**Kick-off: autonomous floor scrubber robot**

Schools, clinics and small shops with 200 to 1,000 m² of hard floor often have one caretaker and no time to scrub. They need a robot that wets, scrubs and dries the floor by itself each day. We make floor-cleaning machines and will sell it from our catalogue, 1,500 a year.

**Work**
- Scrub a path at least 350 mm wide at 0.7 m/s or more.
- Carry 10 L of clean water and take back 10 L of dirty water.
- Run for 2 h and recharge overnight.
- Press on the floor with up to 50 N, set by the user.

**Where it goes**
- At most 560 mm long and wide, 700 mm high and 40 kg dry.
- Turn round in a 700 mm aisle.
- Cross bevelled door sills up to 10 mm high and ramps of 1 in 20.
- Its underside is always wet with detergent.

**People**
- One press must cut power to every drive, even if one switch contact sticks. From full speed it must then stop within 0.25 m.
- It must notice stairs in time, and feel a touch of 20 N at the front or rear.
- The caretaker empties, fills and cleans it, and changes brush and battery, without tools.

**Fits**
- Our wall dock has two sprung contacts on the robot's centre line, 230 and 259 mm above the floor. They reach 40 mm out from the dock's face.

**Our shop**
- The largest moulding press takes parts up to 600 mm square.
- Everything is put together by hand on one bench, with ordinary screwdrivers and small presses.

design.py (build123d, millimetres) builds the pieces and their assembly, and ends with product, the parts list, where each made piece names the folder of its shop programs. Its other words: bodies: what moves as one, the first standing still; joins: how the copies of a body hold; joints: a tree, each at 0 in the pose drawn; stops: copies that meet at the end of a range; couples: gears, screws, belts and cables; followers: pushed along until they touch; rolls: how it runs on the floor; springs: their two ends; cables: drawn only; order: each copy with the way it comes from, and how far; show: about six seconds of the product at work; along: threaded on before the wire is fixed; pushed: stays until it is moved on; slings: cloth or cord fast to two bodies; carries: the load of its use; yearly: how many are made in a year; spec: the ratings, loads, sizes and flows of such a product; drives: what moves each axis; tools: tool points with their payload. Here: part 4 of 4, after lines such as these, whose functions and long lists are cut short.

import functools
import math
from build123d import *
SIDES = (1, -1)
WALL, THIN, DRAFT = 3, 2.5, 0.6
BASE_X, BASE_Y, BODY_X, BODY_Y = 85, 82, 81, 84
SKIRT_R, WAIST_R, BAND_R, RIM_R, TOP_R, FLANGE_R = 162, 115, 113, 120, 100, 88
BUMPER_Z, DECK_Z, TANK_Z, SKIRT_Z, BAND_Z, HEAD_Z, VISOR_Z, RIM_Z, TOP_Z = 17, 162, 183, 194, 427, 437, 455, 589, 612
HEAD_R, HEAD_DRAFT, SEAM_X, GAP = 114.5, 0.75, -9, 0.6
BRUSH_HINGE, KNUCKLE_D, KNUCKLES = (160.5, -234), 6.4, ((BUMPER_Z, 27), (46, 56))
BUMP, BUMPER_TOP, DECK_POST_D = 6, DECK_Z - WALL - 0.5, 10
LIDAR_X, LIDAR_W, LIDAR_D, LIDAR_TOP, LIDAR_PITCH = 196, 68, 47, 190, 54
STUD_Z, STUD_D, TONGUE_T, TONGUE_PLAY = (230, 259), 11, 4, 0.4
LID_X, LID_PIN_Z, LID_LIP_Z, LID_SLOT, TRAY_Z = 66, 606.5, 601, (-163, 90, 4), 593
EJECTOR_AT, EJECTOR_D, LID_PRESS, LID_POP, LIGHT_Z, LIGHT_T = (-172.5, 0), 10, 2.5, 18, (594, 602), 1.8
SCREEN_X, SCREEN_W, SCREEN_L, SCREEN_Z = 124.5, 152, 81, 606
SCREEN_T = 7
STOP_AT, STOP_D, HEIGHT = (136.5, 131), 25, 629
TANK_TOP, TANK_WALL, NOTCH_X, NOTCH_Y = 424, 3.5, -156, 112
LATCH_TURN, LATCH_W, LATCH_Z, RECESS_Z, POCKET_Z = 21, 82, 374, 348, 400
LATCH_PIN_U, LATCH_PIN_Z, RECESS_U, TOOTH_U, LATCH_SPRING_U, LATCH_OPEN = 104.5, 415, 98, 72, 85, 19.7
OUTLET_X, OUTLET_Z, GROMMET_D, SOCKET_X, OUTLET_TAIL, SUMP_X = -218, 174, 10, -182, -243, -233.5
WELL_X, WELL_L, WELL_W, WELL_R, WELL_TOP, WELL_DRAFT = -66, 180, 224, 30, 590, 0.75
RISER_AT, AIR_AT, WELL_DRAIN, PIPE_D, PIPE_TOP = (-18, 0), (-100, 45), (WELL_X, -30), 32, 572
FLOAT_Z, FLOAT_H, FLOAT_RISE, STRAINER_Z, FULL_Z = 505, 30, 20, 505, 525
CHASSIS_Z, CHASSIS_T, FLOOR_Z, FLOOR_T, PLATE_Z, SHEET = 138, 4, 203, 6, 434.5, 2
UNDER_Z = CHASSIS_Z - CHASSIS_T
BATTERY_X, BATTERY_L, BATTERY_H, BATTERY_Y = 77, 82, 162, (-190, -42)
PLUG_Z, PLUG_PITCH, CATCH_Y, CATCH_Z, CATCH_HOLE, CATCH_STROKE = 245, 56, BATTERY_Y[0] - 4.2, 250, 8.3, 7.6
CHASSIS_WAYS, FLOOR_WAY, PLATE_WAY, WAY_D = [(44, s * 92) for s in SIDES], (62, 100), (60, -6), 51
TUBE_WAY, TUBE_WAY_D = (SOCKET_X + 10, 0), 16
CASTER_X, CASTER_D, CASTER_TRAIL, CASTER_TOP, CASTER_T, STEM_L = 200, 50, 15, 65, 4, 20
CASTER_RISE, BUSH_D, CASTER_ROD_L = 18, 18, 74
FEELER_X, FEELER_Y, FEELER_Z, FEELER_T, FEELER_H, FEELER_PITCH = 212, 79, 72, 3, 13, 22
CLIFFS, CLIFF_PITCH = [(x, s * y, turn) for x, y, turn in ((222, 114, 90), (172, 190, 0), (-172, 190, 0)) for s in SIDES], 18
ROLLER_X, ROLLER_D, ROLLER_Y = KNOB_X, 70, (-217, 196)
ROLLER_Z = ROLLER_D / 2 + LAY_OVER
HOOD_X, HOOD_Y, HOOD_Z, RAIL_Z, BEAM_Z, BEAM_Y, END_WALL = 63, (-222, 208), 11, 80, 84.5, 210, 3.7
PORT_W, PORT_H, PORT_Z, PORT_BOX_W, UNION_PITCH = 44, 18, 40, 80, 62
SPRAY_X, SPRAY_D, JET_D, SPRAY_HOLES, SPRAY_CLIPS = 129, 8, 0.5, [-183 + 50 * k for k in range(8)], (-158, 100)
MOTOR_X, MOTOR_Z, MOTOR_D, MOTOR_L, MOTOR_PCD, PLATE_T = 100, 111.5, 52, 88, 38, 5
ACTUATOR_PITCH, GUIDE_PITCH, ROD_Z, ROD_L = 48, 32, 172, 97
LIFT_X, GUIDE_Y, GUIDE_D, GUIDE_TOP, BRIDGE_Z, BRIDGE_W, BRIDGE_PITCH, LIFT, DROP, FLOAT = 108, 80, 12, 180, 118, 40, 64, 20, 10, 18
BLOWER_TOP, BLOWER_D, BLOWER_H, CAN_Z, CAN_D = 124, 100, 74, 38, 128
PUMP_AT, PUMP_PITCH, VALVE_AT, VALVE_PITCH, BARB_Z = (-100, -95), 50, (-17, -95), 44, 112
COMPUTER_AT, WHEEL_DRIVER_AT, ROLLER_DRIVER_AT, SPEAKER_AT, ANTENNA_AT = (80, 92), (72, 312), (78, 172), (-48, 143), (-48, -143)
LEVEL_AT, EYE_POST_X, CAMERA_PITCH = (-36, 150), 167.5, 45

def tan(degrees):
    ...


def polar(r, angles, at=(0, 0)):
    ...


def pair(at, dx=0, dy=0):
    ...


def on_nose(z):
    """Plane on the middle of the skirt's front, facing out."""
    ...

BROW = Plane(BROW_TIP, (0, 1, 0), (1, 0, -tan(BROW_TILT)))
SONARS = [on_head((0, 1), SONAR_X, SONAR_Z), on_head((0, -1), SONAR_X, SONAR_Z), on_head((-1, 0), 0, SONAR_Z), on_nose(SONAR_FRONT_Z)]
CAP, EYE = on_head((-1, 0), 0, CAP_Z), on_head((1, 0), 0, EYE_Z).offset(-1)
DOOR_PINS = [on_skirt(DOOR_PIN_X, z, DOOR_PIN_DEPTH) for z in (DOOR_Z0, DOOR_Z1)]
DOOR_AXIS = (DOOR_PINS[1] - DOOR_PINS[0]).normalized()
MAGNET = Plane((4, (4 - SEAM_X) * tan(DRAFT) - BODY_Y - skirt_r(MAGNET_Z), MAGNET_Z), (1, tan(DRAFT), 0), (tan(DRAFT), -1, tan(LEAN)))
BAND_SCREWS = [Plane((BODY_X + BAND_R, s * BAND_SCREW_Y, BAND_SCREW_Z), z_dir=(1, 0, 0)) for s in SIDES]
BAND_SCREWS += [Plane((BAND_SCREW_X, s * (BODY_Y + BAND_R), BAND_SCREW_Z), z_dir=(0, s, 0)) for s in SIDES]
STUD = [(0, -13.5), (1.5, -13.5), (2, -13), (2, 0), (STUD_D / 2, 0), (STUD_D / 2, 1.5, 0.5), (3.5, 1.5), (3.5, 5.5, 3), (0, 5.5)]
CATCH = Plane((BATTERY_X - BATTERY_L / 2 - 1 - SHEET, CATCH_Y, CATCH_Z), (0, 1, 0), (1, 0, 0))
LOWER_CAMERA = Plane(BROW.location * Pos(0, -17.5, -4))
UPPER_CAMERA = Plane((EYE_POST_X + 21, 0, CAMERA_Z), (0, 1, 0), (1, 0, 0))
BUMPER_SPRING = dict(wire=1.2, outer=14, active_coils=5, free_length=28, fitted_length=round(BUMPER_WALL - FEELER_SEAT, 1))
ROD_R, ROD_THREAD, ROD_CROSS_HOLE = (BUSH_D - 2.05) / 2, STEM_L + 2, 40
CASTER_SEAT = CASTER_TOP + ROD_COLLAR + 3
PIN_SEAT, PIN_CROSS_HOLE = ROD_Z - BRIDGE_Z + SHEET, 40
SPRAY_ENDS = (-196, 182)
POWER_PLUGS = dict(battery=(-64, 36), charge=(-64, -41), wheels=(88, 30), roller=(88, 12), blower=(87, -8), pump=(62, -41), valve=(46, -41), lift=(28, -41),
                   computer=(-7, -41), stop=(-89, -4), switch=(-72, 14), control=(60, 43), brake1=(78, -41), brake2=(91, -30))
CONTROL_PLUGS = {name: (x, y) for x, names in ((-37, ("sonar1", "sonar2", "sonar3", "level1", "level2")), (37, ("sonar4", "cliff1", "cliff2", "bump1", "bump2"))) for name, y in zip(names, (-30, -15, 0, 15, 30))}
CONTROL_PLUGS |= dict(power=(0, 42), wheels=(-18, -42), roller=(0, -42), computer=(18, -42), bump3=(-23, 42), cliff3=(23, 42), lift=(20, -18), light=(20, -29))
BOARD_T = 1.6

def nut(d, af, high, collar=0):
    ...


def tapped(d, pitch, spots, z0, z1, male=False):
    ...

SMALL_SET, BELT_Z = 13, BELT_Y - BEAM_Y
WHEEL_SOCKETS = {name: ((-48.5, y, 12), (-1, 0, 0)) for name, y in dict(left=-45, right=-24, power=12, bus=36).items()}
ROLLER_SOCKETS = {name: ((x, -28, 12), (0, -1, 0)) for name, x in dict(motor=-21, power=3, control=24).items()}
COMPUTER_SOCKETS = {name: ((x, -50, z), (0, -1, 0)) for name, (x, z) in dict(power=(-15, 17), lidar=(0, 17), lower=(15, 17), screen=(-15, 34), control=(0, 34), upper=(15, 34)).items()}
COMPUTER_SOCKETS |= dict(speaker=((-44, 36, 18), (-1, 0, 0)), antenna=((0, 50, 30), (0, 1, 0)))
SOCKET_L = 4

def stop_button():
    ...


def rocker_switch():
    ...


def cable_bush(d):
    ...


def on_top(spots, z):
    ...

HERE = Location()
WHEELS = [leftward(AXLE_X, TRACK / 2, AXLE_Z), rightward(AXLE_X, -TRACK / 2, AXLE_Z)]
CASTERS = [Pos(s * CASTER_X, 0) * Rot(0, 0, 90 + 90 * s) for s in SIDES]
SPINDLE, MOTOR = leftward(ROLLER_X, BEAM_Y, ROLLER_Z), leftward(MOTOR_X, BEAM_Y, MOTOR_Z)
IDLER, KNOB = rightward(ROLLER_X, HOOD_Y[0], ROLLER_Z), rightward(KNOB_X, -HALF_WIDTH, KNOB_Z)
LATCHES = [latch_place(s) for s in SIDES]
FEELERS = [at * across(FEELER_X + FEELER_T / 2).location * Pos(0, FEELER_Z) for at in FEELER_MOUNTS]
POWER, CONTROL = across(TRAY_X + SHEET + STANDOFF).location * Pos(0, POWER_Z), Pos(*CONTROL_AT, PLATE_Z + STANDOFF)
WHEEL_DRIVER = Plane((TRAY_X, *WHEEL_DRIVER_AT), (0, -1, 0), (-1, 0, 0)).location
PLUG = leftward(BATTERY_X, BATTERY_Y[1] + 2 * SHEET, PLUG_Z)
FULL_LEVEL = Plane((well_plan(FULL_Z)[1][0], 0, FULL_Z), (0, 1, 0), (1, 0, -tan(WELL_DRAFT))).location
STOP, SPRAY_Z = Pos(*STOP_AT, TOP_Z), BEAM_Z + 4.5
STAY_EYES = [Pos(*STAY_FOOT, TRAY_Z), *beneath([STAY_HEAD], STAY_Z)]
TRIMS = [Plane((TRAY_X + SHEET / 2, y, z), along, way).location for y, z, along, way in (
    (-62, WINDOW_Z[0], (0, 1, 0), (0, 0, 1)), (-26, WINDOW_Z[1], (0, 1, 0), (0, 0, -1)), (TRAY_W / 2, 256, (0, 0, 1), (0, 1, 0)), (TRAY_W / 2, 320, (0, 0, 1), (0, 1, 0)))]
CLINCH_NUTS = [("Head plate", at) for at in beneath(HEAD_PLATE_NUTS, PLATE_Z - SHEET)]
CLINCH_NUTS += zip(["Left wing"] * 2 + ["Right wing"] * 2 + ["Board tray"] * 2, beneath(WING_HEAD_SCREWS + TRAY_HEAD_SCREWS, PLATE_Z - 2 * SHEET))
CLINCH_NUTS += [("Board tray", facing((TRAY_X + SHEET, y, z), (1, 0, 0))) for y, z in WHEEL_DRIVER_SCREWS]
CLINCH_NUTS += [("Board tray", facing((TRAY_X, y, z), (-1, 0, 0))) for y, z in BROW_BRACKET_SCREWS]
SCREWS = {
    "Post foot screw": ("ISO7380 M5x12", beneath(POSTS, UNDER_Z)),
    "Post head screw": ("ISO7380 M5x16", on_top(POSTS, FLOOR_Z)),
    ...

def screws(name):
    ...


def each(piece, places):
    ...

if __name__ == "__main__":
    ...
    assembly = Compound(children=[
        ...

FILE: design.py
        STOP * stop_button(),  # Stop button-1
        STOP * Pos(0, 0, -WALL - 4) * nut(16, 20, 4),  # Stop nut-1
        CAP.location * Pos(0, 0, -WALL - 10) * rocker_switch(),  # Main switch-1
        *each(cable_bush(WAY_D), on_top(CHASSIS_WAYS, CHASSIS_Z) + [Pos(*FLOOR_WAY, FLOOR_Z), Pos(*PLATE_WAY, PLATE_Z)]),  # Cable bush
        Pos(*TUBE_WAY, CHASSIS_Z) * cable_bush(TUBE_WAY_D),  # Tube bush-1

        *screws("Post foot screw"),  # Post foot screw
        *screws("Post head screw"),  # Post head screw
        *screws("Bracket screw"),  # Bracket screw
        *screws("Clamp screw"),  # Clamp screw
        *screws("Caster screw"),  # Caster screw
        *screws("Guide screw"),  # Guide screw
        *screws("Mount screw"),  # Mount screw
        *screws("Can screw"),  # Can screw
        *screws("Pump screw"),  # Pump screw
        *screws("Feeler bracket screw"),  # Feeler bracket screw
        *screws("Feeler screw"),  # Feeler screw
        *screws("Cliff screw"),  # Cliff screw
        *screws("Union screw"),  # Union screw
        *screws("Lidar screw"),  # Lidar screw
        *screws("Bumper screw"),  # Bumper screw
        *screws("Deck screw"),  # Deck screw
        *screws("Socket screw"),  # Socket screw
        *screws("Core screw"),  # Core screw
        *screws("Actuator screw"),  # Actuator screw
        *screws("Frame foot screw"),  # Frame foot screw
        *screws("Frame head screw"),  # Frame head screw
        *screws("Roller driver screw"),  # Roller driver screw
        *screws("Wheel driver screw"),  # Wheel driver screw
        *screws("Power board screw"),  # Power board screw
        *screws("Control board screw"),  # Control board screw
        *screws("Unit screw"),  # Unit screw
        *screws("Brow bracket screw"),  # Brow bracket screw
        *screws("Camera post screw"),  # Camera post screw
        *screws("Camera screw"),  # Camera screw
        *screws("Band screw"),  # Band screw
        *screws("Visor screw"),  # Visor screw
        *screws("Shell screw"),  # Shell screw
        *screws("Well screw"),  # Well screw
        *screws("Top screw"),  # Top screw
        *screws("Stay screw"),  # Stay screw
        *screws("Cam screw"),  # Cam screw
        *screws("Rod foot screw"),  # Rod foot screw
        *screws("Rod head screw"),  # Rod head screw
        *screws("Beam screw"),  # Beam screw
        *screws("Elbow screw"),  # Elbow screw
        *screws("Drive plate screw"),  # Drive plate screw
        *screws("Motor screw"),  # Motor screw
        *screws("Housing screw"),  # Housing screw
        *screws("Guard screw"),  # Guard screw
        *screws("Motor set screw"),  # Motor set screw
        *screws("Shaft set screw"),  # Shaft set screw
        *screws("Idler screw"),  # Idler screw
    ])


# ---------------------------------------------------------------- the product
def copies(name, *numbers):
    """Names of copies; all of a kind of screw if no number is given."""
    return [f"{name}-{k}" for k in numbers or range(1, len(SCREWS[name][1]) + 1)]


def one(*names):
    return [f"{name}-1" for name in names]


def two(*names):
    return [copy for name in names for copy in copies(name, 1, 2)]


def made(material, finish, *names):
    return {name: {"folder": name.lower().replace(" ", "_"), "material": material, "finish": finish} for name in names}


def bought(what, finish, material, grams, threads=()):
    return {"bought": what, "finish": finish, "material": material, "grams": grams, **({"threads": threads} if threads else {})}


def put(names, way=None, travel=None, **more):
    names = names if isinstance(names, list) else [names if "-" in names or "@" in names else names + "-1"]
    return {"put": names, **({"from": xyz(way), "travel": travel} if way else {}), **more}


def drive_in(name, *numbers):
    """Steps that put in screws, each along its own axis."""
    size, places = SCREWS[name]
    ways = {}
    for k in numbers or range(1, len(places) + 1):
        ways.setdefault(tuple(xyz(Plane(places[k - 1]).z_dir)), []).append(f"{name}-{k}")
    return [put(names, way, float(size.split("x")[-1]) + (12 if "4026" in size else 1)) for way, names in ways.items()]


def clinch(sheet):
    """Steps that press in a sheet's nuts."""
    ways = {}
    for k, (name, at) in enumerate(CLINCH_NUTS, 1):
        if name == sheet:
            ways.setdefault(tuple(xyz(Plane(at).z_dir)), []).append(f"Clinch nut-{k}")
    return [put(names, way, 5) for way, names in ways.items()]


def group(name, way, travel, *steps, **more):
    return [{"group": name, "steps": list(steps)}, put("@" + name, way, travel, **more)]


def xyz(point):
    return [round(v, 4) + 0.0 for v in Vector(point)]


def joint(name, kind, on, moves, at, axis, limits=None, **more):
    return {"name": name, "type": kind, "on": on, "moves": moves, "at": xyz(at), "axis": xyz(axis), **({"range": limits} if limits else {}), **more}


def spot(place, *local):
    return xyz((place * Pos(*local)).position)


UP, DOWN, FRONT, REAR, LEFT, RIGHT = (0, 0, 1), (0, 0, -1), (1, 0, 0), (-1, 0, 0), (0, 1, 0), (0, -1, 0)
WHITE, GREY, BLACK, BLUE, YELLOW = "#f0f0ee plastic", "#48484a plastic", "#1c1c1c plastic", "#0a8fb4 plastic", "#e6cd0a plastic"
HANDS, ENDS = ("left", "right"), ("front", "rear")
HUB_MOTOR = "brushless hub motor 130 mm 24 V 100 W, 5 N m rated and 12 N m peak, with spring-applied brake 24 V 6 W 4 N m, tyre, sealed bearings, Hall sensors and encoder"
ROLLER_MOTOR = "brushless motor 52 mm 24 V 90 W 3000 rpm 0.28 N m with Hall sensors"
ACTUATOR = "linear actuator 24 V 10 W 150 N 30 mm, self-locking lead screw with two limit switches and position potentiometer"
CASTER, STOP_SWITCH = "swivel castor 50 mm polyurethane with M10 stem, stainless", "emergency stop switch 16 mm, two normally closed contacts, 24 V 3 A"
PLUNGER = "flare-in spring plunger for an 8.3 hole, pin 6.3, stroke 7.6"
BUMP_SWITCH, EJECTOR = "sealed plunger limit switch 5 V, normally closed, 1.5 to trip and 7 of travel", "push-push ejector, snap-in for a 10 hole, 6 N, stroke 18"
LATCH_COPIES = one("Latch", "Right latch")
LID_OPEN, DOOR_OPEN, BRUSH_OPEN = 95.9, 97, 142

PIECES = {
    **made("PP", GREY, "Bumper"),
    **made("ABS", GREY, "Deck", "Brush door"),
    **made("ABS", WHITE, "Skirt", "Battery door", "Head shell", "Screen panel", "Lid", "Switch box"),
    **made("ABS", "#e9ebf0 plastic", "Top rim"),  # a translucent, opal grade
    **made("ABS", "#dcdcdc plastic", "Core housing", "Well"),
    **made("ABS", BLACK, "Suction elbow", "Hose union", "Belt guard"),
    **made("PC-ABS", BLACK, "Visor", "Camera bezel"),
    **made("TPE", BLUE, "Switch cap", "Filler cap"),
    **made("acetal (POM)", YELLOW, "Knob", "Hand grip"),
    **made("acetal (POM)", BLUE, "Latch", "Right latch"),
    **made("acetal (POM)", BLACK, "Drive dog", "Idler cap"),
    **made("HDPE", WHITE, "Clean tank", "Latch base"),
    **made("HDPE", YELLOW, "Tank outlet"),
    **made("PP", "#8a8f94 plastic", "Recovery tank", "Tank lid", "Standpipe", "Strainer", "Baffle"),
    **made("PP", BLACK, "Trim band", "Blower can"),
    **made("PP-GF30", BLACK, "Carrier"),
    # Seals are closed-cell EPDM, the float closed-cell polyethylene, the silencer open-cell polyurethane
    **made("foam", "black foam", "Port seal", "Lid gasket", "Elbow gasket", "Silencer", "Float"),
    **made("rubber EPDM", "black rubber", "Pipe ring"),
    **made("rubber NR", "#a01818 rubber", "Blade", "Front blade"),
    **made("mild steel S235", "black paint", "Chassis", "Front caster bracket", "Rear caster bracket"),
    **made("stainless steel 304", "stainless steel", "Axle clamp", "Feeler bracket"),
    **made("steel DC01", "zinc steel", "Left wing", "Right wing", "Board tray", "Head plate", "Battery cradle", "Brow bracket", "Camera post"),
    **made("steel DC01", "#3a8fb0 paint", "Left tank support", "Right tank support"),
    **made("stainless steel 304", "stainless steel", "Cam", "Lift bridge", "Spray tube", "Lift spring", "Latch spring", "Caster spring", "Bumper spring", "Float weight"),
    **made("stainless steel 303", "stainless steel", "Guide rod", "Spring pin", "Drive shaft", "Idler shaft", "Caster rod"),
    **made("aluminium 6061-T6", "aluminium", "Post", "Bay floor", "Wheel bracket", "Drive plate", "Bearing housing"),
    **made("aluminium 6063-T6", "aluminium", "Head beam"),
    **made("brass C360", "nickel", "Charging stud"),
    **made("FR4", "green", "Power board", "Control board"),
    "Wheel stator": bought(HUB_MOTOR, "steel", "steel", 820),
    "Wheel rotor": bought(HUB_MOTOR, "black paint", "steel", 950),
    "Wheel brake": bought(HUB_MOTOR, "steel", "steel", 150),
    "Tyre": bought(HUB_MOTOR, "black rubber", "polyurethane", 240),
    "Caster stem": bought(CASTER, "stainless steel", "stainless steel", 60, tapped(10, 1.5, [(0, 0)], CASTER_TOP + STEM_L, CASTER_TOP, True)),
    "Caster fork": bought(CASTER, "stainless steel", "stainless steel", 65),
    "Caster wheel": bought(CASTER, BLACK, "polyurethane", 35),
    "Caster bush": bought("flanged plain bush 16 x 18 x 4, polymer", "#55585c plastic", "nylon", 0.6),
    "Linear bearing": bought("flanged linear plain bearing 12 mm, long, plastic liner", "aluminium", "aluminium", 50),
    "Lift actuator": bought(ACTUATOR, BLACK, "aluminium", 420),
    "Lift rod": bought(ACTUATOR, "stainless steel", "stainless steel", 70, tapped(6, 1, [(0, 0)], 0, 14)),
    "Roller motor": bought(ROLLER_MOTOR, "black paint", "steel", 600, tapped(4, 0.7, polar(MOTOR_PCD / 2, (45, 135, 225, 315)), 0, -8)),
    "Roller motor rotor": bought(ROLLER_MOTOR, "steel", "steel", 210),
    "Motor pulley": bought("timing pulley HTD 3M 16 teeth, bore 6", "aluminium", "aluminium", 7, [{"male": False, "d": 3, "pitch": 0.5, "from": [7, 0, SMALL_SET], "to": [3, 0, SMALL_SET]}]),
    "Shaft pulley": bought("timing pulley HTD 3M 48 teeth, bore 10", "aluminium", "aluminium", 40, [{"male": False, "d": 4, "pitch": 0.7, "from": [22, 0, BELT_Z], "to": [5, 0, BELT_Z]}]),
    "Belt": bought("timing belt HTD 252-3M-9", "black rubber", "rubber", 6),
    "Lip seal": bought("shaft seal 12 x 19 x 3 NBR", "black rubber", "rubber NBR", 1),
    "Roller": bought("cylindrical scrubbing brush 70 x 425, nylon tufts on a polypropylene core", "#2a2a2e plastic", "nylon", 420),
    "Suction hose": bought("corrugated stretch hose 32 mm with cuffs, polyurethane", "#55585c rubber", "TPU", 20),
    "Hose clip": bought("spring band hose clip 36 mm, stainless", "stainless steel", "stainless steel", 7),
    "Tube clip": bought("P-clip 8 mm, nylon", BLACK, "nylon", 1),
    "Tube elbow": bought("push-in elbow 8 mm to 6 mm barb", BLACK, "acetal", 3),
    "Tube cap": bought("push-in end cap 8 mm", BLACK, "acetal", 1),
    "Blower": bought("brushless wet-duty blower 24 V 120 W 8 kPa with driver", "aluminium", "aluminium", 780),
    "Rubber mount": bought("rubber bobbin mount 12 x 10, M4 stud and M4 nut", "black rubber", "rubber", 4, tapped(4, 0.7, [(0, 0)], 16, 10, True) + tapped(4, 0.7, [(0, 0)], 0, 6)),
    "Pump": bought("diaphragm pump 24 V 5 W 200 mL/min", BLACK, "PP", 160),
    "Water valve": bought("solenoid valve 24 V 3 W, normally closed", BLACK, "PP", 70),
    "Water socket": bought("quick coupling socket 8 mm with O-ring and intake screen", WHITE, "acetal", 12),
    "Water plug": bought("self-closing coupling insert 8 mm with barbed tail", WHITE, "acetal", 3),
    "Water grommet": bought("top-hat grommet 7 x 10, EPDM", "black rubber", "rubber EPDM", 0.5),
    "Battery": bought("lithium-ion battery pack 25.2 V 20 Ah with protection board and thermistor", "#30343a plastic", "ABS", 3500),
    "Battery plug": bought("blind-mate battery connector 40 A, keyed, with tapered nose and floating contacts", BLACK, "PA6", 30),
    "Battery catch": bought(PLUNGER, "zinc steel", "steel", 4) | {"set": True},
    "Catch pin": bought(PLUNGER, "zinc steel", "steel", 9),
    "Wheel driver": bought("dual brushless servo driver 24 V 2 x 15 A, CAN", "black paint", "aluminium", 400),
    "Roller driver": bought("brushless motor driver 24 V 8 A", "black paint", "aluminium", 140),
    "Computer": bought("navigation computer 12 V 15 W with heat sink, Wi-Fi and LTE", "aluminium", "aluminium", 620),
    "Speaker": bought("boxed loudspeaker 4 ohm 3 W", BLACK, "ABS", 45),
    "Antenna": bought("Wi-Fi and LTE antenna", BLACK, "ABS", 30),
    "Lidar": bought("2D lidar 5 V 2 W", BLACK, "PC", 170),
    "Depth camera": bought("time-of-flight depth camera 5 V 2 W, USB", "#101012 plastic", "aluminium", 55, tapped(3, 0.5, pair((0, 0), CAMERA_PITCH), -20, -14)),
    "Sonar": bought("twin ultrasonic range sensor 5 V, sealed", WHITE, "ABS", 18),
    "Bumper switch": bought(BUMP_SWITCH, BLACK, "PA6", 12),
    "Switch plunger": bought(BUMP_SWITCH, BLACK, "acetal", 1),
    "Lid ejector": bought(EJECTOR, WHITE, "acetal", 3),
    "Ejector plunger": bought(EJECTOR, WHITE, "acetal", 2),
    "Light strip": bought("addressable RGB LED strip 5 V 3 W, 8 wide, sealed, self-adhesive", WHITE, "silicone", 24),
    "Ring terminal": bought("ring terminal M4, crimped on its lead", "tin", "copper", 0.25),
    "Cliff sensor": bought("infrared cliff sensor 5 V, sealed, 50 to 300 mm, open-collector output", BLACK, "PC", 8),
    "Clean level sensor": bought("capacitive level and presence sensor 5 V", BLACK, "ABS", 14),
    "Full level sensor": bought("capacitive level sensor 5 V, self-adhesive", BLACK, "ABS", 8),
    "Screen": bought("7 inch touch display 5 V 3 W with gasket tape", "#202226 plastic", "glass", 230),
    "Stop switch": bought(STOP_SWITCH, "#e8200c plastic", "PA6", 14, tapped(16, 1, [(0, 0)], 0, -12, True)),
    "Stop button": bought(STOP_SWITCH, "#e8200c plastic", "PA6", 5),
    "Stop nut": bought("panel nut M16 x 1", BLACK, "PA6", 1, tapped(16, 1, [(0, 0)], 4, 0)),
    "Brush door pin": bought("grooved pin ISO8740 3 x 36, stainless", "stainless steel", "stainless steel", 2),
    **{name: bought(f"grooved pin ISO8745 3 x {length}, stainless", "stainless steel", "stainless steel", 0.055 * length) for name, length in (("Door pin", 20), ("Lid pin", 10), ("Latch pin", 12))},
    "Dog pin": bought("slotted spring pin ISO8752 3 x 18, stainless", "stainless steel", "stainless steel", 0.6),
    "Stay eyelet": bought("eyelet M3, crimped on a wire lanyard", "stainless steel", "stainless steel", 0.2),
    "Edge trim": bought("edge protector clip for 2 mm sheet, 60 long, PVC", BLACK, "PVC", 1.5),
    "Cable bush": bought("push-in cable bush for a 51 mm hole, nylon", BLACK, "nylon", 3),
    "Tube bush": bought("push-in cable bush for a 16 mm hole, nylon", BLACK, "nylon", 0.5),
    "Rod washer": bought("large washer ISO7093 M5, stainless", "stainless steel", "stainless steel", 1.5),
    "Cam washer": bought("large washer ISO7093 M3, stainless", "stainless steel", "stainless steel", 0.4),
    **{name: {"bought": size} for name, size in {
        "Caster nut": "ISO7040 M10", "Lift nut": "ISO7040 M6", "Lift washer": "ISO7089 M6", "Stud nut": "ISO10511 M4", "Stud back nut": "ISO4032 M4", "Plug nut": "ISO10511 M4", "Plug stud": "STUD M4x12",
        "Clinch nut": "CLINCH M4", "Threaded insert": "INSERT M3x4", "Standoff": "STANDOFF M3x8", "Door magnet": "MAGNET 10x3", "Main switch": "SWITCH rocker",
        # The bearings are the stainless, rubber-sealed kind
        "Shaft bearing outer": "BEARING 6800", "Shaft bearing inner": "BEARING 6800", "Idler bearing outer": "BEARING 608", "Idler bearing inner": "BEARING 608",
        "Knob ring": "ORING 7.8x1.6", "Idler ring": "ORING 9.5x1.5"}.items()},
    **{name: {"bought": size, "finish": "stainless steel"} for name, (size, _) in SCREWS.items()},
}
for name in ("Caster nut", "Lift nut", "Lift washer"):  # these sit on the wet underside
    PIECES[name]["finish"] = "stainless steel"
PIECES["Caster rod"]["threads"] = tapped(10, 1.5, [(0, 0)], 0, ROD_THREAD)
PIECES["Spring pin"]["threads"] = tapped(6, 1, [(0, 0)], -2, -11, True) + tapped(6, 1, [(0, 0)], PIN_SEAT + 2, PIN_SEAT + 11, True)

BODIES = {
    "frame": one("Chassis"),
    **{f"{hand} wheel": [f"Wheel rotor-{k}", f"Tyre-{k}"] for k, hand in enumerate(HANDS, 1)},
    "caster rod": ["Caster rod-1", "Caster stem-2"],
    **{f"{end} fork": [f"Caster fork-{k}"] for k, end in enumerate(ENDS, 1)},
    **{f"{end} caster wheel": [f"Caster wheel-{k}"] for k, end in enumerate(ENDS, 1)},
    "lift rod": one("Lift rod", "Spring pin", "Lift washer", "Lift nut"),
    "scrub head": one("Head beam", "Lift bridge", "Lift spring", "Drive plate", "Roller motor", "Belt", "Belt guard", "Bearing housing", "Lip seal", "Suction elbow", "Elbow gasket", "Hose clip", "Spray tube", "Tube elbow", "Tube cap")
    + two("Guide rod", "Rod washer", "Shaft bearing outer", "Tube clip")
    + [copy for name in ("Rod foot screw", "Rod head screw", "Beam screw", "Elbow screw", "Drive plate screw", "Motor screw", "Housing screw", "Guard screw") for copy in copies(name)],
    "motor rotor": one("Roller motor rotor", "Motor pulley", "Motor set screw"),
    "drive shaft": one("Drive shaft", "Drive dog", "Dog pin", "Shaft pulley", "Shaft set screw") + two("Shaft bearing inner"),
    "carrier": one("Carrier", "Idler cap", "Idler bearing outer", "Blade", "Front blade") + ["Lip seal-2"] + copies("Threaded insert", 5, 6) + copies("Idler screw"),
    "roller": one("Roller", "Idler shaft", "Idler ring", "Idler bearing inner"),
    "bumper": one("Bumper", "Brush door pin"),
    **{f"bumper switch {k}": [f"Switch plunger-{k}"] for k in range(1, 5)},
    "ejector": one("Ejector plunger"),
    "brush door": one("Brush door"),
    "knob": one("Knob", "Knob ring", "Cam", "Cam washer", "Cam screw"),
    "battery door": one("Battery door", "Door magnet"),
    "battery": one("Battery"),
    "battery catch": one("Catch pin"),
    "lid": ["Lid-1", "Stay eyelet-2", "Stay screw-2"],
    "recovery tank": one("Recovery tank", "Baffle", "Strainer", "Lid gasket", "Tank lid") + two("Standpipe") + copies("Pipe ring", 1, 2, 3),
    "float": one("Float", "Float weight"),
    "clean tank": one("Clean tank", "Filler cap", "Tank outlet", "Water grommet", "Water plug") + two("Latch base", "Latch spring") + copies("Latch pin", 1, 2, 3, 4),
    **{f"{hand} latch": [latch, grip] for hand, latch, grip in zip(HANDS, LATCH_COPIES, two("Hand grip"))},
    "stop button": one("Stop button"),
}

JOINS = [
    # Self-clinching parts in sheet and heat-set inserts in plastic; their knurls and undercuts aren't drawn
    *[[copy, "Board tray-1" if k < 6 else "Head plate-1", "press"] for k, copy in enumerate(copies("Standoff", *range(1, 11)))],
    *[[f"Clinch nut-{k}", f"{sheet}-1", "press"] for k, (sheet, _) in enumerate(CLINCH_NUTS, 1)],
    *[[copy, "Battery cradle-1", "press"] for copy in two("Plug stud")],
    *[[f"Threaded insert-{k}", "Skirt-1" if k < 5 else "Carrier-1", "press"] for k in range(1, 7)],
    # A flared shank, grooved pins and a slotted pin
    ["Battery catch-1", "Battery cradle-1", "stake"],
    *[[copy, "Skirt-1", "press"] for copy in two("Door pin")],
    *[[copy, "Top rim-1", "press"] for copy in two("Lid pin")],
    *[[f"Latch pin-{k}", f"Latch base-{(k + 1) // 2}", "press"] for k in range(1, 5)],
    ["Brush door pin-1", "Bumper-1", "press"], ["Dog pin-1", "Drive shaft-1", "press"],
    # Bushes, seals and soft parts that are pushed in or stretched on
    *[[*one(a, b), "press"] for a, b in (
        ("Lip seal", "Bearing housing"), ("Idler bearing outer", "Idler cap"), ("Idler bearing inner", "Idler shaft"), ("Idler ring", "Roller"), ("Switch cap", "Switch box"), ("Filler cap", "Clean tank"), ("Water grommet", "Tank outlet"),
        ("Water plug", "Water grommet"), ("Silencer", "Blower can"), ("Suction hose", "Hose union"), ("Suction hose", "Suction elbow"), ("Caster bush", "Rear caster bracket"),
        ("Lid gasket", "Tank lid"), ("Front blade", "Carrier"))],
    ["Caster bush-2", "Chassis-1", "press"], ["Lip seal-2", "Carrier-1", "press"],
    *[[f"Pipe ring-{k}", f"Standpipe-{pipe}", "press"] for k, pipe in enumerate((2, 2, 1), 1)],
    # These hold by their own clips or collets, which aren't drawn
    *[[f"Cable bush-{k}", plate, "press"] for k, plate in enumerate(one("Chassis", "Chassis", "Bay floor", "Head plate"), 1)],
    *[[*one(a, b), "press"] for a, b in (("Tube bush", "Chassis"), ("Main switch", "Switch box"), ("Lid ejector", "Top rim"), ("Tube elbow", "Spray tube"), ("Tube cap", "Spray tube"))],
    *[[copy, "Spray tube-1", "clamp"] for copy in two("Tube clip")],
    *[[copy, "Suction hose-1", "clamp"] for copy in two("Hose clip")],
    *[[copy, "Board tray-1", "clamp"] for copy in copies("Edge trim", 1, 2, 3, 4)],
    # Retaining compound
    *[[f"Shaft bearing {ring}-{k}", seat, "glue"] for ring, seat in (("outer", "Bearing housing-1"), ("inner", "Drive shaft-1")) for k in (1, 2)],
    # Adhesive tape or sealant
    *[[copy, "Head shell-1", "glue"] for copy in copies("Sonar", 1, 2, 3) + one("Switch box")],
    *[[copy, "Well-1", "glue"] for copy in two("Port seal") + one("Full level sensor")],
    *[[*one(a, b), "glue"] for a, b in (("Elbow gasket", "Suction elbow"), ("Door magnet", "Battery door"), ("Camera bezel", "Visor"), ("Screen", "Screen panel"),
                                             ("Light strip", "Top rim"), ("Float weight", "Float"))],
    ["Sonar-4", "Skirt-1", "glue"], ["Port seal-3", "Blower-1", "glue"], ["Port seal-4", "Hose union-1", "glue"],
    # Hot-plate, spin, hot-air and ultrasonic welds
    *[[copy, "Clean tank-1", "weld"] for copy in two("Latch base") + one("Tank outlet")],
    *[[grip, latch, "weld"] for grip, latch in zip(two("Hand grip"), LATCH_COPIES)],
    *[[copy, "Recovery tank-1", "weld"] for copy in two("Standpipe") + one("Baffle")],
    # These come off again; the suction draws the tank's lid down onto its gasket
    ["Screen panel-1", "Top rim-1", "snap"], ["Blade-1", "Carrier-1", "snap"], ["Lid gasket-1", "Recovery tank-1", "rests"], ["Strainer-1", "Pipe ring-3", "rests"],
]

JOINTS = [
    *[joint(f"{hand} wheel", "hinge", "frame", f"{hand} wheel", at.position, LEFT) for hand, at in zip(HANDS, WHEELS)],
    # Being round, this rod can also turn in its bushes
    joint("caster spring", "slide", "frame", "caster rod", (-CASTER_X, 0, CASTER_SEAT), UP, [0, CASTER_RISE]),
    *[joint(f"{end} swivel", "hinge", on, f"{end} fork", spot(at, 0, 0, CASTER_TOP - 8), UP) for end, on, at in zip(ENDS, ("frame", "caster rod"), CASTERS)],
    *[joint(f"{end} caster wheel", "hinge", f"{end} fork", f"{end} caster wheel", spot(at, -CASTER_TRAIL, 0, CASTER_D / 2), LEFT) for end, at in zip(ENDS, CASTERS)],
    joint("head lift", "slide", "frame", "lift rod", (LIFT_X, 0, FLOOR_Z), UP, [-DROP, LIFT]),
    joint("head float", "slide", "lift rod", "scrub head", (LIFT_X, 0, BRIDGE_Z), UP, [0, FLOAT]),
    joint("roller drive", "hinge", "scrub head", "drive shaft", spot(SPINDLE, 0, 0, 12), LEFT),
    joint("roller motor", "hinge", "scrub head", "motor rotor", MOTOR.position, LEFT),
    joint("carrier", "slide", "scrub head", "carrier", (ROLLER_X, 0, RAIL_Z), RIGHT, [0, 460], comes_out=True, after={"knob": 90, "brush door": BRUSH_OPEN}),
    joint("roller", "hinge", "carrier", "roller", spot(IDLER, 0, 0, 4), LEFT),
    joint("bumper", "slide", "frame", "bumper", (0, 0, CHASSIS_Z), REAR, [-BUMP, BUMP]),
    *[joint(f"bumper switch {k}", "slide", "frame", f"bumper switch {k}", spot(at, 0, 0, FEELER_H + 5), -Plane(at).z_dir, [0, 7], holds_by=[f"Bumper switch-{k}", f"Switch plunger-{k}"])
      for k, at in enumerate(FEELERS, 1)],
    joint("brush door", "hinge", "bumper", "brush door", (*BRUSH_HINGE, KNUCKLES[0][1] + 10), UP, [0, BRUSH_OPEN], after={"knob": 90}),
    joint("knob", "hinge", "brush door", "knob", spot(KNOB, 0, 0, -8), RIGHT, [0, 90], holds_by=one("Knob ring", "Brush door")),
    # The magnet holds it shut; open, it is held by hand
    joint("battery door", "hinge", "frame", "battery door", DOOR_PINS[0], DOOR_AXIS, [0, DOOR_OPEN], holds_by=one("Door magnet", "Right wing")),
    joint("battery catch", "slide", "frame", "battery catch", CATCH.origin, REAR, [0, CATCH_STROKE], holds_by=one("Battery catch", "Catch pin"), after={"battery door": DOOR_OPEN}),
    joint("battery", "slide", "frame", "battery", (BATTERY_X, -100, PLUG_Z), RIGHT, [0, 220], comes_out=True, after={"battery door": DOOR_OPEN, "battery catch": CATCH_STROKE}),
    joint("lid", "hinge", "frame", "lid", (LID_X, 0, LID_PIN_Z), LEFT, [0, LID_OPEN]),
    joint("ejector", "slide", "frame", "ejector", (*EJECTOR_AT, TRAY_Z), UP, [-LID_PRESS, LID_POP], holds_by=one("Lid ejector", "Ejector plunger"), after={"lid": LID_OPEN}),
    joint("recovery tank", "slide", "frame", "recovery tank", (WELL_X, 0, BAND_Z), UP, [0, 460], comes_out=True, holds_by="hand", after={"lid": LID_OPEN}),
    joint("float", "slide", "recovery tank", "float", (*AIR_AT, FLOAT_Z), UP, [0, FLOAT_RISE], holds_by="load"),
    joint("clean tank", "slide", "frame", "clean tank", (WELL_X, 0, TANK_Z), REAR, [0, 260], comes_out=True, after={f"{hand} latch": LATCH_OPEN for hand in HANDS}),
    *[joint(f"{hand} latch", "hinge", "clean tank", f"{hand} latch", spot(at, LATCH_PIN_U, 0, LATCH_PIN_Z), -Plane(at).y_dir, [0, LATCH_OPEN]) for hand, at in zip(HANDS, LATCHES)],
    joint("stop button", "slide", "frame", "stop button", STOP.position, DOWN, [0, 2.5], holds_by=one("Stop switch", "Stop button")),
]

ORDER = [
    put("Chassis"),
    put(copies("Post", 1, 2, 3, 4), UP, 20), *drive_in("Post foot screw"),
    put(two("Linear bearing", "Cable bush") + one("Tube bush"), UP, 40), *drive_in("Guide screw"),
    put(two("Wheel bracket"), DOWN, 20), *drive_in("Bracket screw"),
    *[put([f"{name}-{k}" for name in ("Wheel stator", "Wheel brake", "Wheel rotor", "Tyre")], DOWN, 40) for k in (1, 2)],
    put(two("Axle clamp"), DOWN, 20), *drive_in("Clamp screw"),
    *group("front caster", DOWN, 30, put("Front caster bracket"), put(one("Caster stem", "Caster fork", "Caster wheel"), DOWN, 25), put("Caster nut", UP, 20)),
    put("Caster bush-2", DOWN, 10),
    *group("rear caster", DOWN, 30, put("Rear caster bracket"), put("Caster bush-1", UP, 10), put("Caster rod", UP, 20),
           put([f"Caster {name}-2" for name in ("stem", "fork", "wheel")], DOWN, 25), put("Caster spring", UP, 65)),
    *drive_in("Caster screw"),
    *[step for k, at in enumerate(FEELERS, 1) for step in group(
        f"feeler {k}", DOWN, 30, put(f"Feeler bracket-{k}"), put([f"Bumper switch-{k}", f"Switch plunger-{k}"], Plane(at).z_dir, 10), *drive_in("Feeler screw", 2 * k - 1, 2 * k),
        put(f"Bumper spring-{k}", Plane(at).z_dir, 25))],
    *drive_in("Feeler bracket screw"),
    put(copies("Cliff sensor", *range(1, 7)), DOWN, 10), *drive_in("Cliff screw"),
    *group("hose union", UP, 25, put("Hose union"), put("Port seal-4", UP, 10)), *drive_in("Union screw"),
    put(copies("Rubber mount", 1, 2, 3), DOWN, 10), *group("blower", DOWN, 30, put("Blower"), put("Port seal-3", UP, 10)), *drive_in("Mount screw"),
    *group("blower can", DOWN, 110, put("Blower can"), put("Silencer", UP, 100)), *drive_in("Can screw"),
    put(one("Pump", "Water valve"), DOWN, 20), *drive_in("Pump screw"),
    put("Lidar", UP, 20), *drive_in("Lidar screw"),
    # For a new belt or motor the whole head drops out from below, once its two rod foot screws and the lift nut are off
    *group("scrub head", DOWN, 110,
           put("Head beam"), put(two("Guide rod"), UP, 10), *drive_in("Rod foot screw"),
           *group("spray bar", UP, 10, put("Spray tube"), put("Tube clip-1", RIGHT, 50), put("Tube clip-2", LEFT, 100), put("Tube elbow", RIGHT, 15), put("Tube cap", LEFT, 15)),
           *group("spring link", UP, 10, put("Lift bridge"), put("Lift spring", UP, 10), put("Spring pin", UP, 60), put("Lift washer", DOWN, 15), put("Lift nut", DOWN, 15)),
           *drive_in("Beam screw"),
           *group("elbow", REAR, 15, put("Suction elbow"), put("Elbow gasket", FRONT, 10),
                  *group("hose", UP, 25, put("Suction hose"), put("Hose clip-1", DOWN, 15), put("Hose clip-2", UP, 15))), *drive_in("Elbow screw"),
           *group("roller drive", LEFT, 120,
                  put("Drive plate"),
                  *group("spindle", LEFT, 45, put("Bearing housing"), put("Lip seal", RIGHT, 10), *[put([f"Shaft bearing outer-{k}", f"Shaft bearing inner-{k}"], LEFT, 15) for k in (1, 2)],
                         *group("shaft", RIGHT, 40, put("Drive shaft"), put("Drive dog", RIGHT, 25), put("Dog pin", FRONT, 25))),
                  *drive_in("Housing screw"), put(one("Roller motor", "Roller motor rotor"), RIGHT, 35), *drive_in("Motor screw"),
                  put(one("Motor pulley", "Shaft pulley"), LEFT, 25), *drive_in("Motor set screw"), *drive_in("Shaft set screw"),
                  put("Belt", in_place="wound"),  # slipped over both pulleys, then tensioned in the motor's slots
                  put("Belt guard", LEFT, 30), *drive_in("Guard screw")),
           *drive_in("Drive plate screw")),
    put(two("Rod washer"), UP, 10), *drive_in("Rod head screw"),
    *group("carrier", RIGHT, 470, put("Carrier"), put(copies("Threaded insert", 5, 6), RIGHT, 6), put("Blade", REAR, 10), put("Front blade", DOWN, 15), put("Lip seal-2", RIGHT, 6),
           put("Roller", (0, -1, -tan(10)), 80, turn={"at": [ROLLER_X, HOOD_Y[1] - THIN / 2, ROLLER_Z], "axis": list(FRONT), "angle": 10}),
           # The shaft is pressed in while the bearing's inner ring lies on an anvil; a sleeve on the outer ring then presses both into the cap
           *group("idler", RIGHT, 20, put("Idler cap"),
                  *group("idler shaft", LEFT, 12, put(one("Idler bearing outer", "Idler bearing inner")), put("Idler shaft", LEFT, 12), put("Idler ring", LEFT, 10))), *drive_in("Idler screw")),
    *group("bumper", UP, 160, put("Bumper"), put("Brush door", RIGHT, 30), put("Brush door pin", DOWN, 40),
           *group("knob", RIGHT, 20, put("Knob"), put("Knob ring", LEFT, 15)), put("Cam", LEFT, 10), put("Cam washer", LEFT, 5), *drive_in("Cam screw")),
    put("Deck", UP, 70), put(one("Left tank support", "Right tank support"), UP, 10), *drive_in("Bumper screw"), *drive_in("Deck screw"),
    put(one("Water socket", "Clean level sensor"), UP, 20), *drive_in("Socket screw"),
    put("Core housing", UP, 50), put("Bay floor", UP, 20), put("Cable bush-3", UP, 10), *drive_in("Post head screw"), *drive_in("Core screw"),
    put(one("Lift actuator", "Lift rod"), UP, 70), *drive_in("Actuator screw"),
    put("Roller driver", UP, 10), *drive_in("Roller driver screw"),
    *group("cradle", UP, 10, put("Battery cradle"), put(two("Plug stud"), RIGHT, 15), put(one("Battery catch", "Catch pin"), REAR, 12),
           put("Battery plug", LEFT, 20), put(two("Plug nut"), LEFT, 10)),
    *[step for name in ("Left wing", "Right wing") for step in group(name.lower(), UP, 10, put(name), *clinch(name))],
    *group("board tray", FRONT, 40, put("Board tray"), *clinch("Board tray"), *[put(f"Edge trim-{k}", Plane(at).z_dir, 8) for k, at in enumerate(TRIMS, 1)],
           put(copies("Standoff", *range(1, 7)), REAR, 12), put("Wheel driver", REAR, 10), *drive_in("Wheel driver screw"),
           put("Power board", FRONT, 10), *drive_in("Power board screw"),
           *group("lower camera", FRONT, 10, put("Brow bracket"), put("Depth camera-1", BROW.z_dir, 10), *drive_in("Camera screw", 1, 2)), *drive_in("Brow bracket screw")),
    *drive_in("Frame foot screw"),
    *group("clean tank", REAR, 260, put("Clean tank"), *group("outlet", DOWN, 10, put("Tank outlet"), put("Water grommet", FRONT, 10), put("Water plug", FRONT, 12)), put("Filler cap", UP, 25),
           *[step for k, (hand, at) in enumerate(zip(HANDS, LATCHES), 1) for step in group(
               f"{hand} latch", UP, 55, put(f"Latch base-{k}"), put(f"Latch spring-{k}", UP, 10),
               *group(f"{hand} flap", (Plane(at).x_dir + UP).normalized(), 70, put(LATCH_COPIES[k - 1]), put(f"Hand grip-{k}", -Plane(at).x_dir, 10)),
               put(f"Latch pin-{2 * k - 1}", Plane(at).y_dir, 14), put(f"Latch pin-{2 * k}", -Plane(at).y_dir, 14))]),

    *group("head plate", UP, 20, put("Head plate"), *clinch("Head plate"), put(copies("Standoff", *range(7, 11)), DOWN, 12), put(one("Control board", "Computer", "Speaker", "Antenna") + ["Cable bush-4"], UP, 10),
           *drive_in("Control board screw"), *drive_in("Unit screw")),
    *drive_in("Frame head screw"),
    put("Battery", RIGHT, 220, aside={"Catch pin-1": [-CATCH_STROKE, 0, 0]}),
    # For the fuses, the power board and the drivers the skirt comes off by itself: door open, four screws out, 7.4 down, then forward
    *group("skirt", FRONT, 270, put("Skirt"), *[put(f"Threaded insert-{k}", p.z_dir, 6) for k, p in enumerate(BAND_SCREWS, 1)], put("Sonar-4", REAR, 10),
           put(two("Charging stud"), on_nose(0).z_dir, 15), *[put(two(name), -on_nose(0).z_dir, 14) for name in ("Stud back nut", "Ring terminal", "Stud nut")],
           *group("battery door", RIGHT, 30, put("Battery door"), put("Door magnet", -MAGNET.z_dir, 10)), put("Door pin-1", -DOOR_AXIS, 22), put("Door pin-2", DOOR_AXIS, 22)),
    put("Trim band", UP, 100), *drive_in("Band screw"),
    *group("head shell", UP, 100, put("Head shell"), *[put(f"Sonar-{k}", -p.z_dir, 10) for k, p in enumerate(SONARS[:3], 1)],
           *group("switch box", -CAP.z_dir, 10, put("Switch box"), put("Main switch", CAP.z_dir, 25)), put("Switch cap", CAP.z_dir, 15)),
    *drive_in("Shell screw"),
    *group("visor", UP, 160, put("Visor"), put("Camera bezel", -EYE.z_dir, 10)), *drive_in("Visor screw"),
    *group("upper camera", UP, 140, put("Camera post"), put("Depth camera-2", FRONT, 10), *drive_in("Camera screw", 3, 4)), *drive_in("Camera post screw"),
    *group("well", UP, 480, put("Well"), put(two("Port seal"), UP, 430), put("Full level sensor", FRONT, 10)), *drive_in("Well screw"),
    *group("top rim", UP, 50, put("Top rim"), put("Light strip", DOWN, 50), put(one("Lid ejector", "Ejector plunger"), UP, 40)), *drive_in("Top screw"), put("Stay eyelet-1", UP, 5), *drive_in("Stay screw", 1),
    *group("recovery tank", UP, 460, put("Recovery tank"), put("Baffle", UP, 410), put(two("Standpipe"), UP, 430), put(copies("Pipe ring", 1, 3), UP, 110), put("Strainer", UP, 110),
           *group("float", UP, 110, put("Float"), put("Float weight", DOWN, 10)), put("Pipe ring-2", UP, 60),
           *group("tank lid", UP, 60, put("Tank lid"), put("Lid gasket", DOWN, 60))),
    *group("lid", UP, 30, put("Lid"), put("Stay eyelet-2", DOWN, 5), *drive_in("Stay screw", 2)), *[put(f"Lid pin-{k}", path=[[0, -12 * s, 0], [20, 0, 0], [0, 0, 20]]) for k, s in enumerate(SIDES, 1)],
    *group("screen panel", UP, 50, put("Screen panel"), put("Screen", DOWN, 30), put(one("Stop switch", "Stop button"), UP, 40), put("Stop nut", DOWN, 35)),
]


def terminal(place, at, way=UP):
    """Where a lead leaves a part, and which way."""
    plane = place if isinstance(place, Plane) else Plane(place)
    return plane.from_local_coords(at), plane.from_local_coords(way) - plane.origin


def power(name, pin=0):
    return terminal(POWER * Pos(*POWER_PLUGS[name]), (pin, 0, BOARD_T + 4))


def control(name):
    return terminal(CONTROL * Pos(*CONTROL_PLUGS[name]), (0, 0, BOARD_T + 4))


def cliff(k, dx, dy, way):
    return terminal(Pos(*CLIFFS[k][:2], UNDER_Z), (dx, dy, -FEELER_H / 2), way)


def socket(unit, name, pin=0):
    place, sockets = {"wheels": (WHEEL_DRIVER, WHEEL_SOCKETS), "roller": (Pos(*ROLLER_DRIVER_AT, FLOOR_Z), ROLLER_SOCKETS), "computer": (Pos(*COMPUTER_AT, PLATE_Z), COMPUTER_SOCKETS)}[unit]
    at, way = map(Vector, sockets[name])
    return terminal(place, at + way * SOCKET_L + way.cross(Vector(UP)) * pin, way)


def lead(d, start, moves, end, finish="black rubber", on_head=0):
    """A cable with round bends. Each move runs along one axis to the place named; the last bend lies in line with the end.
    on_head: how many of its first points ride on the scrub head; the span after them is its slack."""
    reach = lambda at, way, axis, to: at + way * ((to - tuple(at)[axis]) / tuple(way)[axis])
    path = [start[0]]
    for k, move in enumerate(moves.split()):
        axis = "xyz".index(move[0])
        path.append(reach(path[-1], Vector((FRONT, LEFT, UP)[axis]) if k else start[1], axis, int(move[1:])))
    if moves:
        axis = max(range(3), key=lambda k: abs(tuple(end[1])[k]))
        if (in_line := reach(*end, axis, tuple(path[-1])[axis])) != path[-1]:
            path.append(in_line)
    path.append(end[0])
    ways = [(b - a).normalized() for a, b in zip(path, path[1:])]
    points = [(path[0], ways[0])]
    for corner, a, b in zip(path[1:], ways, ways[1:]):
        leg = BEND * d * tan(a.get_angle(b) / 2)
        points += [(corner - a * leg, a), (corner + b * leg, b)]
    points.append((path[-1], ways[-1]))
    if on_head:
        del points[on_head]
    return {"d": d, "finish": finish, "through": [["scrub head" if k < on_head else "frame", xyz(at), xyz(way)] for k, (at, way) in enumerate(points)]}


BEND, RED, TUBE = 3.5, "#c81e14 rubber", "#cfe3ee plastic"
# Electrics and their ways
# VB  25.2 V, 25 A fuse: battery, by two 4.5 cores to the power board. The studs charge it through a 5 A fuse and a diode.
# VS  25.2 V, 3 A fuse: VB through the main switch. It feeds both converters and the stop button's two contacts.
#     contact 1: the coils of the first relay and of a small relay on the power board
#     contact 2: the second relay's coil and, through the small relay, both wheel brakes and the resistor that charges VM before the relays close; so either contact cuts these too
#     The brakes take 0.25 A each on a MOSFET. They close by their springs on a stop, at switch-off and without a battery,
#     stop 45 kg from 0.8 m/s in 0.12 m and hold it on 16 degrees; the controller opens them for driving and for pushing by hand
# VM  25.2 V, 17 A: VB through both relays in series, so either contact cuts every drive; a suppressor takes the braking surge.
#     The controller looks between the relays for a welded contact, and closes them only after a reset on the screen.
#     wheel driver 8 A, 15 A fuse: each hub motor by one lead with its phases, Hall sensors and encoder; commands by CAN from the control board
#     roller driver 4 A, 7.5 A fuse: roller motor by one lead with its phases and Hall sensors; speed, run and tacho on the control board
#     blower 5 A, 7.5 A fuse, with its own driver; behind one 2 A fuse, pump and valve 0.2 A, each on a MOSFET, and the lift actuator 0.5 A on an H-bridge
# 12 V, 2 A: computer, which feeds and reads lidar, both cameras and screen over USB, and drives speaker and antenna. The lower camera finds drops 0.3 m ahead.
# 5 V, 1.2 A: control board, which feeds and reads four sonars, six cliff sensors in three pairs, four bumper switches (the rear two in series),
#     two level sensors and the lift's potentiometer, and drives the light strip.
# The leads' plugs, the ring terminals' barrels, and the ties that relieve each lead at tray, posts and head plate aren't drawn
CABLES = [
    # Supply: red and black single cores, and sheathed leads
    lead(4.5, terminal(PLUG, (-8, 0, 12)), "y-2 x26 z384 y-60 x200", power("battery", 3.6), RED),
    lead(4.5, terminal(PLUG, (8, 0, 12)), "y-4 z368 x142 y-68 x196", power("battery", -3.6)),
    lead(2.5, terminal(on_nose(STUD_Z[1]), (0, 0, STUD[0][1]), DOWN), "x204 y-62", power("charge", 2.5), RED),
    lead(2.5, terminal(on_nose(STUD_Z[0]), (0, 0, STUD[0][1]), DOWN), "x210 y-20 z252 y-66", power("charge", -2.5)),
    lead(3.5, terminal(CAP, (3.9, 0, -28), FRONT), "y-114 x-132 z442 x28 y-6 x60 z374 x144 y-72 x200", power("switch")),
    lead(4, terminal(STOP, (0, 0, -34), DOWN), "z486 x66 y-18 z410 x186 y-89", power("stop")),
    lead(3, socket("wheels", "power", 3), "y140 x184 y90", power("wheels", 2.5), RED),
    lead(3, socket("wheels", "power", -3), "y140 x186 z344 y86", power("wheels", -2.5)),
    lead(2.5, socket("roller", "power", 3), "y124 x102 z238 y144 x194 y90", power("roller", 2.5), RED),
    lead(2.5, socket("roller", "power", -3), "y124 z238 y166 x198 y86", power("roller", -2.5)),
    lead(4, socket("computer", "power"), "y-6 z412 x190 y36 z232", power("computer")),
    lead(4.5, control("power"), "z474 x42 y-12 z412 x196 y60", power("control")),
    # Motors, pump and valve
    lead(5, terminal(WHEELS[0], (0, 0, -30), DOWN), "y96 z112 x62 z210 x134 y152", socket("wheels", "left")),
    lead(5, terminal(WHEELS[1], (0, 0, -30), DOWN), "y-28 z126 x54 y96 z232 y160 x134", socket("wheels", "right")),
    lead(2.5, terminal(WHEELS[0], (2.6, 0, -30), DOWN), "y106 z118 x56 z236 y132 x178", power("brake1")),
    lead(2.5, terminal(WHEELS[1], (2.6, 0, -30), DOWN), "y-34 z120 x50 y100 z242 y130 x182", power("brake2")),
    lead(5, terminal(MOTOR, (0, -10, -MOTOR_L), DOWN), "y102 x-6 y62 z62 y102 z106 x58", socket("roller", "motor"), on_head=3),
    lead(5, terminal(Pos(*AIR_AT, BLOWER_TOP), (BLOWER_D / 2, 0, -5), FRONT), "x46 y90 z218 x140 y130 z262 x194", power("blower")),
    lead(3.5, terminal(Pos(*PUMP_AT, BARB_Z), (-24, 16, 0), LEFT), "y-28 x-70 z142 x80 y108 z232 y136 x184", power("pump")),
    lead(3.5, terminal(Pos(*VALVE_AT, BARB_Z), (-10, 12, 0), LEFT), "y-64 x24 y-92 z192 y108 x64 z232 y142 x190", power("valve")),
    lead(3.5, terminal(Pos(LIFT_X, 0, FLOOR_Z), (0, 0, 130)), "z350 y142 x152 y28 x186", power("lift")),
    # Commands and sensors, to the control board
    lead(3, socket("wheels", "bus"), "y140 z424 y-24 x66 z480", control("wheels")),
    lead(3, socket("roller", "control"), "y96 x78 z420 y-14 z446 x112 y-136 z470", control("roller")),
    lead(3, socket("computer", "control"), "y20 z492 x26 z466 y-88 x102", control("computer")),
    lead(3, terminal(SONARS[0], (0, 0, -14.7), DOWN), "y116 z510 x48 z486", control("sonar1")),
    lead(3, terminal(SONARS[1], (0, 0, -14.7), DOWN), "y-154 x24 y-110", control("sonar2")),
    lead(3, terminal(SONARS[2], (0, 0, -14.7), DOWN), "x-158 z440 y-118 x24 z466 y-94", control("sonar3")),
    lead(3, terminal(SONARS[3], (0, 0, -14.7), DOWN), "x184 y-48 z412 y-24 x54 z446 y-124 z472", control("sonar4")),
    lead(3, terminal(Pos(*LEVEL_AT, DECK_Z), (11, 0, 14), FRONT), "x-14 z146 x48 y114 z424 y-22 z468", control("level1")),
    lead(3, terminal(FULL_LEVEL, (0, 0, 7)), "x72 z466 y-64", control("level2")),
    lead(3, terminal(Pos(LIFT_X, 0, FLOOR_Z), (-8, 0, 130)), "z404 x70 z464", control("lift")),
    lead(3, terminal(HERE, (50, -BODY_Y - TOP_R - GAP - WALL - 1, LIGHT_Z[0]), DOWN), "z496", control("light")),
    lead(3, terminal(FEELERS[0], (16, 0, 7), FRONT), "y112 z100 x190 z130 x76 z236 x52 z422 y-20 z472 y-46 x122", control("bump1")),
    lead(3, terminal(FEELERS[1], (-16, 0, 7), REAR), "y-110 z100 x190 z126 x64 y90 z210 y8 z442 x146 y-64 z466", control("bump2")),
    lead(3, terminal(FEELERS[2], (-16, 3, 7), REAR), "y122 z126 x52 y88 z418 y-2 z464", control("bump3")),
    lead(3, terminal(FEELERS[3], (16, 0, 7), FRONT), "y-116 z96 x-171 y116", terminal(FEELERS[2], (-16, -3, 7), REAR)),
    lead(3, cliff(0, -8, 2, REAR), "x72 z226 y4 z440 x122 y-44 z478", control("cliff1")),
    lead(3, cliff(1, -8, -2, REAR), "x60 y86 z214 y4 z446 y-94 z470", control("cliff2")),
    *[lead(3, cliff(k + 2, 6, -8 * s, (0, -s, 0)), f"y{122 * s}", cliff(k, -8, 8 * s, REAR)) for k, s in enumerate(SIDES)],
    lead(3, cliff(4, 14, 0, FRONT), "x-130 y128 x46 y100 z414 y2 z468", control("cliff3")),
    lead(3, cliff(5, 2, 8, LEFT), "y-150 z104 y150", cliff(4, 2, -8, RIGHT)),
    # To the computer
    lead(3.5, terminal(Pos(LIDAR_X, 0, CHASSIS_Z), (-LIDAR_W / 2, 0, 10), REAR), "x142 y102 x80 z424 y-8", socket("computer", "lidar")),
    lead(3.5, terminal(LOWER_CAMERA, (-35, 0, -20), DOWN), "z404 x152 y14 x60 z482 x94", socket("computer", "lower")),
    lead(3.5, terminal(UPPER_CAMERA, (35, 0, -20), DOWN), "x130 y-8 z468 y20", socket("computer", "upper")),
    lead(4, terminal(Pos(SCREEN_X, 0, SCREEN_Z), (0, 0, -SCREEN_T), DOWN), "z468", socket("computer", "screen")),
    lead(2.5, terminal(Pos(*SPEAKER_AT, PLATE_Z), (26, 0, 18), FRONT), "x10 y162 x-10", socket("computer", "speaker")),
    lead(2.5, terminal(Pos(*ANTENNA_AT, PLATE_Z), (26, 0, 16), FRONT), "x44 y-62 z486 y160 z464", socket("computer", "antenna")),
    # Clean water: socket, pump, valve, spray tube
    lead(8, terminal(Pos(SOCKET_X, 0, DECK_Z), (10, 0, -4), DOWN), "z112", terminal(Pos(*PUMP_AT, BARB_Z), (-38, 0, 0), REAR), TUBE),
    lead(8, terminal(Pos(*PUMP_AT, BARB_Z), (38, 0, 0), FRONT), "", terminal(Pos(*VALVE_AT, BARB_Z), (-17, 0, 0), REAR), TUBE),
    lead(8, terminal(Pos(SPRAY_X, SPRAY_ENDS[0] - 7, SPRAY_Z), (-8, 0, 0), REAR), "x72", terminal(Pos(*VALVE_AT, BARB_Z), (17, 0, 0), FRONT), TUBE, on_head=2),
]

# The lid's stay is a wire lanyard 158 long; it comes taut just before the lid meets the screen panel
STAY = {"d": 1.5, "finish": "stainless steel", "through": [["frame", spot(STAY_EYES[0], 3, 0, 0.8), xyz(FRONT)], ["lid", spot(STAY_EYES[1], 3, 0, 0.8), xyz(REAR)]]}

product = {
    "name": "Autonomous floor scrubber robot",
    "yearly": 1500,
    "pieces": PIECES,
    "bodies": BODIES,
    "joins": JOINS,
    "joints": JOINTS,
    "stops": [{"joint": name, "at": at, "between": between} for name, at, between in (
        ("head float", 0, one("Lift washer", "Lift bridge")), ("head float", FLOAT, one("Spring pin", "Lift bridge")),
        ("caster spring", 0, one("Caster rod", "Caster bush")), ("caster spring", CASTER_RISE, ["Caster stem-2", "Rear caster bracket-1"]),
        ("bumper", -BUMP, one("Bumper", "Chassis")), ("bumper", BUMP, one("Bumper", "Chassis")),
        ("lid", 0, one("Lid", "Ejector plunger")), ("lid", LID_OPEN, one("Lid", "Screen panel")),
        ("float", 0, one("Float weight", "Pipe ring")), ("float", FLOAT_RISE, one("Float", "Tank lid")),
        ("knob", 0, one("Cam", "Brush door")), ("knob", 90, one("Cam", "Brush door")),
        *((f"{hand} latch", at, [LATCH_COPIES[k - 1], f"Latch base-{k}"]) for k, hand in enumerate(HANDS, 1) for at in (0, LATCH_OPEN)))],
    "couples": [
        {"follows": "roller motor", "drive": "roller drive", "between": one("Motor pulley", "Shaft pulley"), "belt": "Belt-1"},
    ],
    "followers": [{"joint": "roller", "between": one("Roller", "Drive dog"), "pushed": True},
                  *[{"joint": f"bumper switch {k}", "between": [f"Switch plunger-{k}", "Bumper-1"], "toward": -1} for k in range(1, 5)]],
    "springs": [
        {"copy": "Caster spring-1", "from": ["frame", [-CASTER_X, 0, UNDER_Z - 1]], "to": ["caster rod", [-CASTER_X, 0, CASTER_SEAT]]},
        *[{"copy": f"Bumper spring-{k}", "from": ["frame", spot(at, 0, 0, FEELER_H)], "to": ["bumper", spot(at, 0, 0, FEELER_H + BUMPER_SPRING["fitted_length"])]} for k, at in enumerate(FEELERS, 1)],
        {"copy": "Lift spring-1", "from": ["scrub head", [LIFT_X, 0, BRIDGE_Z]], "to": ["lift rod", [LIFT_X, 0, ROD_Z - 3]]},
        *[{"copy": f"Latch spring-{k}", "from": ["clean tank", spot(at, LATCH_SPRING_U, 0, POCKET_Z + WALL)], "to": [f"{hand} latch", spot(at, LATCH_SPRING_U, 0, TANK_TOP - 1 - WALL)]}
          for k, (hand, at) in enumerate(zip(HANDS, LATCHES), 1)],
    ],
    "slings": [["Suction hose-1", "frame", "scrub head"]],  # the hose folds and stretches with the head, and stops nothing
    "drives": [
        *[{"joint": f"{hand} wheel", "by": [f"Wheel stator-{k}", f"Wheel rotor-{k}"], "rated": 5, "peak": 12, "speed": 705, "brake": True} for k, hand in enumerate(HANDS, 1)],
        {"joint": "roller drive", "by": one("Roller motor", "Roller motor rotor"), "rated": 0.8, "peak": 2, "speed": 5400},
        {"joint": "head lift", "by": one("Lift actuator", "Lift rod"), "rated": 150, "peak": 150, "speed": 8},
    ],
    # Each tank holds 10 litres, but water only passes from one to the other: the robot never carries both loads
    "tools": [{"on": "Clean tank-1", "at": [-130, 0, 290], "payload_kg": 10}, {"on": "Recovery tank-1", "at": [WELL_X, 0, 340], "payload_kg": 10}],
    "rolls": {"along": [1, 0, 0], "wheels": [[f"{hand} wheel", f"Tyre-{k}"] for k, hand in enumerate(HANDS, 1)] + [[f"{end} caster wheel", f"Caster wheel-{k}"] for k, end in enumerate(ENDS, 1)]},
    "carries": [{"on": one("Clean tank"), "newtons": 100}, {"on": one("Recovery tank"), "newtons": 100}],
    "cables": CABLES + [STAY],
    "order": ORDER,
    "show": [
        {"move": {"head lift": LIFT, "front swivel": 180}, "seconds": 0.5},
        {"move": {"roll": 200}, "seconds": 0.8},
        {"move": {"head lift": 0, "roller drive": 360}, "seconds": 0.6},
        {"move": {"head lift": -6, "head float": 6}, "seconds": 0.3},
        {"move": {"roll": 800, "roller drive": 3600}, "seconds": 2.2, "steady": True},
        {"move": {"lid": LID_OPEN, "battery door": DOOR_OPEN}, "seconds": 0.8},
        {"move": {"recovery tank": 300}, "seconds": 0.8},
        {"move": {"recovery tank": 0}, "seconds": 0.6},
        {"move": {"lid": 0, "battery door": 0}, "seconds": 0.6},
    ],
    "spec": {"size": [500, 504, HEIGHT], "grams": 35000, "volts": 25.2, "watts": 240, "run_hours": 2,
             "flows": [{"of": "air", "bar": 0.08, "in": [HOOD_X - 10, 0, PORT_Z], "out": [*AIR_AT, BLOWER_TOP - 20], "bore": 16}]},
}
